**Background**

Trace-analysis laboratories and wet benches route acids, ammonia, peroxide, solvents and pure water through 1/4 inch fluoropolymer tube. They need a hand-turned three-way valve to switch these lines without contaminating them. It hangs in its tubing. Two ports lie in line and the third stands square to them.

**Goals**

- Join any two ports with the third shut, or join all three.
- Pass at least 4 l/min of water straight through and 2.5 l/min round the corner, at 1 bar drop.
- Hold no more than 1 ml of liquid.
- Turn with two gloved fingers, at no more than 10 N each. The setting reads from above, with nothing printed or glued on.
- Connect square-cut tube by hand. The side tube is changed often, so its tightened fastening stays 8 mm or more clear of the handle's sweep at every setting.
- Come apart for cleaning and go together again.

**Constraints**

- Tube: 6.35 ± 0.1 mm outside diameter, entering 11 to 13 mm.
- Media include hydrofluoric, nitric and sulphuric acid. No metal anywhere; nothing wetted may shed fillers.
- 3 bar gauge at −10 to 60 °C; down to 200 mbar absolute; draining without pressure at up to 100 °C.
- Survive a 0.5 N·m twist from one finger, a 50 N pull up on the handle and 10 N sideways from any tube.
- Connected, with the handle at any setting: within 70 mm along the run, 80 mm along the side port and 40 mm high.
- No more than 35 g as supplied, with the fastening for the side tube. Those for the other two are ordered with the tube.
- 5,000 valves a year, as mid-priced laboratory equipment.

---

## What the liquids and fingers demand

Hydrofluoric acid rules out glass, and hot nitric acid and solvents rule out polypropylene. I make the wetted pieces of unfilled PFA or PTFE. Both are soft and creep, so every seal and grip has to work at low stress.

The loads are small:

- Pressure pushes a tube out with 0.3 MPa × π/4 × 6.35² = 9.5 N.
- One finger making 0.5 N·m at the end of a 22 mm lever pushes with about 23 N.
- A 50 N pull on the handle tries to draw the closure out of the body.

## One turning plug with a T passage

All four settings come from one plug with a T-shaped passage, turned by quarter turns. An L passage cannot join the two run ports or all three, so it loses.

| Way to seal the plug | For | Against |
|---|---|---|
| Straight plug, tight in its bore | One fit, no extra pieces | No take-up for creep |
| Tapered plug with a take-up nut | Can be tightened | At 1:10 taper, taking up 0.1 mm on the diameter moves the plug 1 mm along, against a 3.2 mm passage |
| O-rings | Light to turn | Filled rubber in the liquid, and grooves that hold it |

I take the straight plug: 10.1 mm in a 10 mm bore. With moduli near 600 MPa for the body and 500 MPa for the plug, 1% interference in a 16 mm barrel gives about 1.8 MPa of contact pressure, six times the line pressure. The bands above and below the ports are more than 4.5 mm wide. Hoop stress at the bore is 1.8 × (16² + 10²)/(16² − 10²) = 4 MPa, and it lasts as long as the valve does, so the barrel wall is about 3 mm (2.9 mm at the rims).

## How large the passage can be

The passage is 3.2 mm in the plug and widens outwards in the body. With a loss factor of about 1.8 straight through, 1 bar gives 8.0 mm² × √(2 × 10⁵/(1000 × 1.8)) = 5.1 l/min. With about 3.5 for the corner it gives 3.6 l/min.

Halfway between settings, plug holes and ports are 45° apart. At 3.2 mm they take up 18.5° and 19.2°, which leaves a land of 0.6 mm. At 4 mm they would take up 47° and the ports would join.

The body passages hold 15.7 mm of each run arm and 31 mm of the branch, at about 9 mm² each: 0.6 ml, or 0.7 ml with the gaps round the tubes.

## Turning it

Contact over about 375 mm² at 1.8 MPa, friction 0.08 and 5 mm radius gives 0.27 N·m. If friction is 0.12 it is 0.4 N·m. A 44.5 mm handle then needs 9 N at each end. A PFA plug in a PFA body, with friction near 0.2, would need about 15 N, so the plug is PTFE.

A lever in one piece with the plug would also be PTFE. The one-finger twist puts 22.5 N × 15 mm on a 6 mm round section: 338/21.2 = 16 MPa, more than PTFE bears. A separate 6 mm PVDF rod takes this easily. It is pressed through a 5.9 mm hole in the head.

The through passage lies along the handle. A T engraved 0.3 mm deep on the head points to the three openings.

## Keeping the plug in

The head's shoulder rests on the barrel's top rim. Below, a split ring snaps behind a lip on the plug's tail, 0.2 mm under the lower rim. A welded cap would be stronger but could not be opened for cleaning. The ring's teeth reach 0.7 mm a side behind the lip and bear on about 15 mm², so 50 N gives 3.3 MPa on the PTFE.

## Gripping the tube by hand

| End | Result |
|---|---|
| Barb | In tube with 1 mm of wall (4.35 mm bore), a 0.8 mm barb wall leaves 2.75 mm, less than the passage |
| Flared tube | Needs heat and a tool |
| Nut with loose ferrule | Works, with one more piece to drop |
| Nut with its own ferrule | Chosen; the nut then stays with its tube |

The thread is 7/16-20 UNF. It leaves 1.4 mm of wall between its root and the tube socket; 3/8-24 would leave about 0.7 mm. The ferrule enters a 20° cone. From first touch, 1¼ turns drive it 1.59 mm, a wedge of about 1 mm on the diameter, until the nut's floor stops on the port's nose. A collar in the nut backs that nose, which is only 0.5 mm thick at its mouth.

The tightened nut covers 11.6 mm of arm. The handle sweeps a 22.25 mm radius, and 8 mm of clearance asks for a branch of at least 41.9 mm. I make it 43 mm. The run arms are 27.7 mm.

## Pieces, materials and processes at 5,000 a year

| Piece | Material | Process | What it asks of the shape |
|---|---|---|---|
| Body | PFA | Injection moulded, annealed, barrel reamed, deburred | Parting through the port axes, a slide in each port, 0.5 to 1° draft, bore cored to 9.7 mm |
| Plug | PTFE, which cannot be injection moulded | Turned, cross-drilled, engraved, deburred | Seal, shoulder and groove on one axis |
| Handle | PVDF | Ground rod, sawn and domed | Plain cylinder |
| Retaining ring | PVDF | Injection moulded | Draft, no undercut |
| Nut | PFA | Injection moulded on an unscrewing core | Collar inside the thread's crests, lobes along the pull |

A body milled from 13 mm plate needs no mould. Left as wide as the barrel, its 35 mm of necks would add 139 mm² × 35 mm × 2.15 mg/mm³ = 10 g and take the valve to 37 g. Cutting them down and threading three ports costs machine time on every body.

No finished parts are bought in, only resin and rod. PVDF dislikes strong alkali, so it is used only where it stays dry.

## Order of assembly

1. Wash and dry all pieces.
2. Press the handle through the head and centre it.
3. Press the plug into the barrel, tail first, down to its shoulder.
4. Support the head and snap the ring on from below.
5. Turn the plug five times to bed it in; test torque, paths and leakage with air.
6. Run the nut on loosely.

## Check against the brief

| Target | Verdict |
|---|---|
| Four settings | Paths met by quarter turns of the T; the shut port's tightness is open, as below |
| Flow 4 and 2.5 l/min | 5.1 and 3.6 estimated; to be tested |
| Hold-up 1 ml | Met, about 0.7 ml outside the tubes' own bores |
| 10 N a finger | 6 to 9 N estimated at the very tips; at 0.4 N·m, 10 N is enough only with the fingers 40 mm apart, so handle and branch must grow unless the tested torque is lower |
| Setting read from above | Met, engraved T |
| Side fastening 8 mm clear | 9.1 mm with the handle centred; only the press fit keeps it so, and a slip of over 1.1 mm would miss, so the rod needs a locating feature |
| Tube 6.35 ± 0.1, 11 to 13 mm deep | Depth met, 12 mm; a 6.45 mm tube has no clearance at the ferrule's edge, so its entry is to be tested and the edge widened if it binds |
| Tube connected by hand, held at 3 bar | Grip estimated at 20 N or more when hot, against 9.5 N; to be tested, also over repeated changes, for which the nut's stop leaves no take-up |
| Opens for cleaning | Ring prises off; repeated use to be tested |
| Media, no metal | Met; splashed alkali or ketones must be wiped off handle and ring |
| Tightness at 3 bar from −10 to 60 °C, and at 200 mbar | Missed as yet: the fit is not proven tight and has no replacement interval; both wait for the ageing tests, also after draining at 100 °C |
| 0.5 N·m twist | Met at 20 °C, 16 MPa in the PVDF rod (yield about 50) and under 3 MPa where it bears on the PTFE head (about 10); to be tested at 60 °C |
| 50 N pull | 3.3 MPa on the lip, and 50 × 15/21.2 = 35 MPa in the rod if pulled at one end, about where PVDF yields at 60 °C, with some 6 MPa on the PTFE head; the rod must be thicker, then be tested at 60 °C |
| 10 N sideways | 10 × 38 mm / 80 mm³ = 4.7 MPa at the branch's root, beside the plug's lasting stress; to be tested at 60 °C |
| 70 × 80 × 40 mm | Met: 61.4 × 68.3 × 35 mm |
| 35 g | Met, about 27 g: body 12, plug 8, nut 4, handle and ring 3 |
| Mid price | Not costed; annealing may weigh heavily on the body, so moulds, pieces and annealing must be priced before release |

The weak spots come from my own choices, and the risk of a leak stays open:

- The fit has no take-up. Creep and heat may halve the contact pressure, so torque and leakage need checking in service. A weep of hydrofluoric acid burns the hand that finds it, so the whole valve must be replaced before the fit can leak; ageing tests at 3 bar, at −10 and 60 °C and after draining at 100 °C, must set the interval before release. It costs the user a new valve each time.
- The 0.6 mm land is no dependable way to shut all three ports.
- Nothing stops the plug at a setting; only friction holds it.
- The handle passes 4 mm above the run nuts and covers their inner ends at two settings.
- PFA shrinks by several per cent. The model gives the finished sizes, so the moulds are cut larger by the shrinkage. This must be measured, anneal included, before the moulds are cut.

The model does not have these changes yet: it still lacks a thicker, located handle rod, a fit proven tight by test and the replacement interval.

design.py (build123d, millimetres) builds the pieces and their assembly, and ends with product, the parts list, where each made piece names the folder of its shop programs. Its other words: bodies: what moves as one, the first standing still; joins: how the copies of a body hold; joints: a tree, each at 0 in the pose drawn; holds_by: the pair that keeps a setting, or hand, or load; stops: copies that meet at the end of a range; order: each copy with the way it comes from, and how far; show: about six seconds of the product at work; stands: false if it is held, hung or bolted down; comes_out: pulls right out; yearly: how many are made in a year; spec: the ratings, loads, sizes and flows of such a product.

FILE: design.py
"""PFA three-way stopcock for 1/4 inch tube, with a T passage."""
from math import ceil, radians, sqrt, tan

from build123d import *


DRAFT, PIN_DRAFT = 1, 0.5  # degrees
EDGE = 0.3
CORNER_R = 0.2  # inside corners of nut and ring
TIGHT = 0.1  # on the diameter, plug in barrel and handle in head

# Ports: 7/16-20 UNF compression ends for 1/4 inch (6.35) tube
THREAD_D, PITCH, THREAD_L = 11.11, 1.27, 11.2
ROOT_D, ROOT_FLAT, FLANK = 9.6, 0.28, 30  # pitch diameter 10.21, within class 2A
NOSE_D, NOSE_L = 9.5, 1.8
SOCKET_D, SOCKET_L = 6.55, 12
MOUTH_D, CONE = 8.5, 20
ORIFICE_D = 3.2

# Body
BARREL_D, BARREL_H = 16, 13
BORE_D, CORED_D = 10, 9.7
ARM_D, ARM_BLEND = 9.4, 0.75
RUN_L, BRANCH_L = 27.7, 43
PORTS = [(0, RUN_L), (180, RUN_L), (270, BRANCH_L)]  # angle about the barrel, length from its axis

# Plug
HEAD_D, HEAD_H, HEAD_R = 14.4, 17.3, 2.5
MARK_L, MARK_W, MARK_DEPTH = 5, 1, 0.3
GROOVE_D, GROOVE_W = 8.3, 1.6
LIP_D, LIP_H, TIP_D, LIP_LEAD = 9.9, 2, 8.4, 1.1
SEAL_LEAD = 0.5

# Handle
HANDLE_D, HANDLE_L, DOME_R, HANDLE_Z = 6, 44.5, 3.2, 16.2

# Retaining ring
RING_D, RING_H = 15.8, 3.8
END_PLAY, BEAD_PLAY, BEAD_H = 0.2, 0.2, 1.2
RECESS_D, TEETH, NOTCH_W = 13.2, 6, 1.2

# Nut
NUT_D, NUT_L, NUT_CHAMFER = 18.4, 14.6, 0.3
NUT_AF, FLATS_L, RUN_OUT = 16.7, 2.5, 1.5
LOBES, FLUTE_D, FLUTE_R, LOBE_R = 6, 15, 9, 1
TUBE_HOLE_D = 6.6
TUBE_LEAD = 0.4  # starts a square-cut tube
NUT_DEPTH, COLLAR_D, COLLAR_L = 11.6, 9.65, 1.5
FERRULE_D, FERRULE_TIP_D = 8.3, 7.8
BITE_D, BITE_L = 6.45, 0.5  # the ferrule's biting edge passes tube of 6.35 +-0.1
MAKE_UP = 1.25  # turns from the ferrule's first touch until the nut's floor meets the nose

PLUG_TURN, NUT_TURN, RING_TURN = -5, 44, 45
NUT_BACK = 2.25  # turns short of that first touch: without a tube the nut is left loose


def slope(angle):
    return tan(radians(angle))


TURNS = round(THREAD_L / PITCH) + 2  # the groove runs out at both ends
RIM_Z = BARREL_H / 2
RECESS_H = (RING_H - BEAD_H) / 2
RING_Z = LIP_H + BEAD_H / 2
PORT_Z = RING_Z + RING_H / 2 + END_PLAY + RIM_Z
TOP_Z = RIM_Z + HEAD_H
BEAD_D = GROOVE_D + BEAD_PLAY
SEAT_D = HANDLE_D - TIGHT
DOME_H = DOME_R - sqrt(DOME_R**2 - (HANDLE_D / 2) ** 2)
FERRULE_IN = (MOUTH_D - FERRULE_TIP_D) / 2 / slope(CONE)
FERRULE_Z = NUT_DEPTH - MAKE_UP * PITCH - FERRULE_IN
NUT_ON = NUT_DEPTH - (MAKE_UP + NUT_BACK) * PITCH  # length of arm in the nut
COVERED = ceil((NUT_ON - NOSE_L) / PITCH)  # turns under the nut
COLLAR_Z = NUT_DEPTH - COLLAR_L


def port_plane(angle, length):
    """On a port's end face, z outward."""
    return Plane.YZ.rotated((0, 0, angle)).offset(length)


def port_arm(length):
    """Nose, thread and neck, from the end face back to the barrel's axis."""
    lead, end = (THREAD_D - NOSE_D) / 2 * slope(FLANK), NOSE_L + THREAD_L
    with BuildPart() as arm:
        with BuildSketch(Plane.XZ):
            Polygon((0, 0), (0, -length), (ARM_D / 2, -length), (ARM_D / 2, -end), (THREAD_D / 2, lead - end),
                    (THREAD_D / 2, -NOSE_L - lead), (NOSE_D / 2, -NOSE_L), (NOSE_D / 2, 0), align=None)
        revolve(axis=Axis.Z)
    return arm.part


def port_bore(length):
    """Coned mouth, tube socket with its shoulder, and passage."""
    socket_r = SOCKET_D / 2 + SOCKET_L * slope(PIN_DRAFT)
    passage_r = ORIFICE_D / 2 + (length - SOCKET_L) * slope(PIN_DRAFT)
    cone_l = (MOUTH_D / 2 - socket_r) / slope(CONE)
    with BuildPart() as bore:
        with BuildSketch(Plane.XZ):
            Polygon((0, 0), (0, -length), (ORIFICE_D / 2, -length), (passage_r, -SOCKET_L),
                    (SOCKET_D / 2, -SOCKET_L), (socket_r, -cone_l), (MOUTH_D / 2, 0), align=None)
        revolve(axis=Axis.Z)
    return bore.part


def thread_turn():
    """One right-handed turn of the 60 degree groove."""
    depth = 0.65 * PITCH
    with BuildPart() as groove:
        with BuildLine():
            Helix(PITCH, PITCH, ROOT_D / 2)
        with BuildSketch(Plane.XZ):
            with Locations((ROOT_D / 2 + depth / 2, 0)):
                Trapezoid(ROOT_FLAT + 2 * depth * slope(FLANK), depth, 90 - FLANK, rotation=90)
        sweep(is_frenet=True)
    return groove.part


def body_moulding():
    """The body with its barrel cored under size. Origin where the port axes meet."""
    arms = [port_plane(angle, length) * port_arm(length) for angle, length in PORTS]
    bores = [port_plane(angle, length) * port_bore(length) for angle, length in PORTS]
    groove = thread_turn()
    with BuildPart() as body:
        with BuildSketch():
            Circle(BARREL_D / 2)
        extrude(amount=RIM_Z, both=True, taper=DRAFT)
        add(arms)
        fillet(body.edges().filter_by(GeomType.BSPLINE), ARM_BLEND)
        add(bores, mode=Mode.SUBTRACT)
        with BuildSketch(Plane.XY.offset(-RIM_Z)):
            Circle(CORED_D / 2)
        extrude(amount=BARREL_H, taper=PIN_DRAFT, mode=Mode.SUBTRACT)
        # Bare turns show their helix; those under the nut are the same thread drawn plain
        for port, first in zip(PORTS, (0, 0, COVERED)):
            with Locations(*[port_plane(*port).offset(-NOSE_L - (k + 0.5) * PITCH) for k in range(first, TURNS)]):
                add(groove, mode=Mode.SUBTRACT)
    return body.part


def make_body():
    moulding = body_moulding()
    with BuildPart() as body:
        add(moulding)
        with Locations((0, 0, RIM_Z)):
            CounterSinkHole(BORE_D / 2, BORE_D / 2 + EDGE, counter_sink_angle=90)
    return body.part


def make_plug():
    """Origin at the middle of the T passage."""
    seal_r, lip_z = (BORE_D + TIGHT) / 2, LIP_H - PORT_Z
    groove_z = lip_z + GROOVE_W
    with BuildPart() as plug:
        with BuildSketch(Plane.XZ):
            Polygon((0, -PORT_Z), (TIP_D / 2, -PORT_Z), (LIP_D / 2, LIP_LEAD - PORT_Z), (LIP_D / 2, lip_z),
                    (GROOVE_D / 2, lip_z), (GROOVE_D / 2, groove_z), (LIP_D / 2, groove_z), (seal_r, groove_z + SEAL_LEAD),
                    (seal_r, RIM_Z), (HEAD_D / 2, RIM_Z), (HEAD_D / 2, TOP_Z), (0, TOP_Z), align=None)
        revolve(axis=Axis.Z)
        fillet(plug.edges().sort_by(Axis.Z)[-1], HEAD_R)
        # Handle seat, and the T passage with its through hole along the handle
        with BuildSketch(Plane.YZ):
            Circle(ORIFICE_D / 2)
            with Locations((0, HANDLE_Z)):
                Circle(SEAT_D / 2)
        extrude(amount=HEAD_D, both=True, mode=Mode.SUBTRACT)
        with BuildSketch(Plane.XZ):
            Circle(ORIFICE_D / 2)
        extrude(amount=BORE_D, mode=Mode.SUBTRACT)
        # Flow mark: its three ends point where the passage opens
        with BuildSketch(Plane.XY.offset(TOP_Z)):
            SlotCenterToCenter(MARK_L, MARK_W)
            with Locations((0, -MARK_L / 4)):
                SlotCenterToCenter(MARK_L / 2, MARK_W, rotation=90)
        extrude(amount=-MARK_DEPTH, mode=Mode.SUBTRACT)
    return plug.part


def make_handle():
    """Along z about its middle; ground rod, tight in the head wherever it stands, and led in by its dome."""
    rod_r, end = HANDLE_D / 2, HANDLE_L / 2
    with BuildPart() as handle:
        with BuildSketch(Plane.XZ):
            with BuildLine():
                Polyline((0, end), (0, 0), (rod_r, 0), (rod_r, end - DOME_H))
                RadiusArc((0, end), (rod_r, end - DOME_H), DOME_R)
            make_face()
            mirror(about=Plane.XZ)
        revolve(axis=Axis.Z)
    return handle.part


def ring_recess():
    """The room for the plug's lip, above the bead."""
    with BuildPart() as recess:
        with BuildSketch(Plane.XY.offset(BEAD_H / 2)):
            Circle(RECESS_D / 2)
        extrude(amount=RECESS_H, taper=-DRAFT)
        fillet(recess.edges().sort_by(Axis.Z)[0], CORNER_R)
    return recess.part


def make_retaining_ring():
    """About its middle; the bead lies midway between two recesses, so it snaps behind the plug's lip either way up."""
    recess = ring_recess()
    with BuildPart() as ring:
        with BuildSketch(Plane.XY.offset(RING_H / 2)):
            Circle(RING_D / 2)
        extrude(amount=-RING_H, taper=DRAFT)
        fillet(ring.edges().sort_by(Axis.Z)[0], EDGE)
        add([recess, recess.mirror(Plane.XY)], mode=Mode.SUBTRACT)
        # Notches part the bead into teeth and the rim is split, so that it spreads over the lip
        with BuildSketch():
            Circle(BEAD_D / 2)
            with PolarLocations(BEAD_D / 2, TEETH):
                SlotOverall(RECESS_D - BEAD_D - 2 * EDGE, NOTCH_W)
        extrude(amount=BEAD_H, both=True, mode=Mode.SUBTRACT)
        with BuildSketch(Plane.XY.offset(RING_H / 2)):
            with Locations((RING_D / 2, 0)):
                Rectangle(RING_D, NOTCH_W)
        extrude(amount=-RING_H, taper=-DRAFT, mode=Mode.SUBTRACT)
    return ring.part


def nut_hollow():
    """The room round the ferrule: the thread, then a collar within its minor diameter that backs the port's nose."""
    with BuildPart() as hollow:
        with BuildSketch(Plane.XZ):
            Polygon((0, 0), (THREAD_D / 2 + EDGE, 0), (THREAD_D / 2, EDGE), (THREAD_D / 2, COLLAR_Z),
                    (COLLAR_D / 2 + COLLAR_L * slope(DRAFT), COLLAR_Z), (COLLAR_D / 2, NUT_DEPTH),
                    (FERRULE_D / 2, NUT_DEPTH), (FERRULE_TIP_D / 2, FERRULE_Z), (0, FERRULE_Z), align=None)
        revolve(axis=Axis.Z)
        fillet(hollow.edges().filter_by(GeomType.CIRCLE).group_by(Axis.Z)[-1].sort_by(SortBy.RADIUS)[0], CORNER_R)
    return hollow.part


def make_nut():
    """Its open end on z = 0, the tube entering from +z."""
    hollow = nut_hollow()
    entry_r = TUBE_HOLE_D / 2 + (NUT_L - FERRULE_Z - BITE_L) * slope(PIN_DRAFT)
    with BuildPart() as nut:
        # A hexagon at the open end; hollow flutes run out of its flats and leave rounded lobes
        for z in (0, FLATS_L, FLATS_L + RUN_OUT, NUT_L):
            lean = z * slope(PIN_DRAFT)
            with BuildSketch(Plane.XY.offset(z)) as outline:
                Circle(NUT_D / 2 - lean)
                if z <= FLATS_L:
                    RegularPolygon(NUT_AF / 2 - lean, LOBES, major_radius=False, rotation=180 / LOBES, mode=Mode.INTERSECT)
                else:
                    with PolarLocations(FLUTE_D / 2 + FLUTE_R, LOBES):
                        Circle(FLUTE_R + lean, mode=Mode.SUBTRACT)
                fillet(outline.vertices(), LOBE_R - lean)
        loft(ruled=True)
        fillet(nut.edges().group_by(Axis.Z)[-1], EDGE)
        # Bevel on the lobes at the open end
        with BuildSketch(Plane.XZ):
            with Locations((NUT_D / 2, 0)):
                Polygon((-NUT_CHAMFER, 0), (NUT_CHAMFER, 0), (NUT_CHAMFER, 2 * NUT_CHAMFER), align=None)
        revolve(axis=Axis.Z, mode=Mode.SUBTRACT)
        add(hollow, mode=Mode.SUBTRACT)
        # Tube hole: a lead-in outside, and a biting edge at the ferrule's tip
        with BuildSketch(Plane.XZ):
            Polygon((0, FERRULE_Z), (BITE_D / 2, FERRULE_Z), (TUBE_HOLE_D / 2, FERRULE_Z + BITE_L),
                    (entry_r, NUT_L - TUBE_LEAD), (entry_r + TUBE_LEAD, NUT_L), (0, NUT_L), align=None)
        revolve(axis=Axis.Z, mode=Mode.SUBTRACT)
    return nut.part


BRANCH_THREAD = {"male": True, "d": THREAD_D, "pitch": PITCH,
                 "from": [0, NOSE_L - BRANCH_L, 0], "to": [0, NOSE_L + THREAD_L - BRANCH_L, 0]}
NUT_THREAD = {"male": False, "d": THREAD_D, "pitch": PITCH, "from": [0, 0, 0], "to": [0, 0, COLLAR_Z]}

if __name__ == "__main__":
    centre = Location((0, 0, PORT_Z))
    turned = Rot(0, 0, PLUG_TURN)
    assembly = Compound(children=[
        centre * make_body(),  # Body-1
        centre * turned * make_plug(),  # Plug-1
        centre * turned * Location((0, 0, HANDLE_Z), (0, 90, 0)) * make_handle(),  # Handle-1
        Location((0, 0, RING_Z), (0, 0, RING_TURN)) * make_retaining_ring(),  # Retaining ring-1
        centre * Location((0, NUT_ON - BRANCH_L, 0), (90, 0, NUT_TURN)) * make_nut(),  # Nut-1
    ])

RIGHT, LEFT, BRANCH = MOUTHS = [Plane(Pos(0, 0, PORT_Z) * port_plane(*port).location) for port in PORTS]
ALL_WAYS, TO_RIGHT, STRAIGHT, TO_LEFT = (90 * k - PLUG_TURN for k in range(4))
TOUCHING, MADE_UP = -360 * NUT_BACK, -360 * (NUT_BACK + MAKE_UP)
BAR = 3.45


def flow(inlet, outlet, opened, shut):
    return {"of": "acid", "bar": BAR, "bore": ORIFICE_D, "open": {"plug": opened}, "shut": {"plug": shut},
            "in": inlet.offset(-SOCKET_L / 2).origin, "out": outlet.offset(-SOCKET_L / 2).origin}


product = {
    "name": "PFA three-way stopcock",
    "yearly": 5000,
    "pieces": {
        # All three ports have this thread; the one that carries the nut is listed
        "Body": {"folder": "body", "material": "PFA", "finish": "translucent white plastic", "threads": [BRANCH_THREAD]},
        "Plug": {"folder": "plug", "material": "PTFE", "finish": "white plastic"},
        "Handle": {"folder": "handle", "material": "PVDF", "finish": "white plastic"},
        "Retaining ring": {"folder": "retaining_ring", "material": "PVDF", "finish": "light grey plastic"},
        # One is fitted; in service each run port takes another with its tube
        "Nut": {"folder": "nut", "material": "PFA", "finish": "translucent white plastic", "threads": [NUT_THREAD]},
    },
    # The ring has play in its groove and need not turn with the plug
    "bodies": {"body": ["Body-1"], "plug": ["Plug-1", "Handle-1", "Retaining ring-1"], "nut": ["Nut-1"]},
    "joins": [["Handle-1", "Plug-1", "press"], ["Retaining ring-1", "Plug-1", "snap"]],
    "joints": [
        {"name": "plug", "type": "hinge", "on": "body", "moves": "plug", "at": [0, 0, PORT_Z], "axis": [0, 0, 1],
         "holds_by": ["Plug-1", "Body-1"]},  # the turned plug is tight in the reamed bore
        # From TOUCHING to MADE_UP the port's cone swages the ferrule into the tube
        {"name": "nut", "type": "screw", "on": "body", "moves": "nut", "at": BRANCH.origin, "axis": BRANCH.z_dir,
         "pitch": PITCH, "range": [MADE_UP, 360 * ceil(NUT_ON / PITCH)], "comes_out": True},
    ],
    "stops": [{"joint": "nut", "at": MADE_UP, "between": ["Nut-1", "Body-1"]}],  # the nut's floor on the nose
    "order": [
        {"put": ["Body-1"]},
        {"group": "plug", "steps": [{"put": ["Plug-1"]},
                                    {"put": ["Handle-1"], "from": Vector(1, 0, 0).rotate(Axis.Z, PLUG_TURN), "travel": HANDLE_L}]},
        {"put": ["@plug"], "from": [0, 0, 1], "travel": 25},
        {"put": ["Retaining ring-1"], "from": [0, 0, -1], "travel": 10},
        {"put": ["Nut-1"], "from": BRANCH.z_dir, "travel": NUT_L},
    ],
    "show": [
        {"move": {"nut": TOUCHING}, "seconds": 1.6},
        *[{"move": {"plug": way}, "seconds": 1.1} for way in (TO_RIGHT, STRAIGHT, TO_LEFT, ALL_WAYS + 360)],
    ],
    "stands": False,  # it hangs in its tubing
    "spec": {
        "size": [2 * RUN_L, 58.4, PORT_Z + TOP_Z], "grams": 27, "bar": BAR, "mbar": 100, "range_c": [-18, 121],
        "bar_at_c": [[-18, BAR], [65, BAR], [115, 0], [121, 0]],  # straight lines between; above 115 C it only drains
        "wetted": ["Body-1", "Plug-1", "Nut-1"], "vacuum": ["Body-1", "Plug-1"],
        "meets": ["HF", "HCl", "HNO3", "H2SO4", "H2O2", "NH4OH", "DI water"],
        "mates": [["Body-1", face, mouth.origin, mouth.z_dir] for mouth in MOUTHS for face in ("7/16-20", "compression socket 6.35")],
        "flows": [flow(BRANCH, RIGHT, TO_RIGHT, TO_LEFT), flow(BRANCH, LEFT, TO_LEFT, STRAIGHT), flow(LEFT, RIGHT, STRAIGHT, TO_RIGHT)],
        "loads": [{"in": "Body-1", "bar": BAR}, {"joint": "plug", "newton_metres": 0.6}],
    },
}
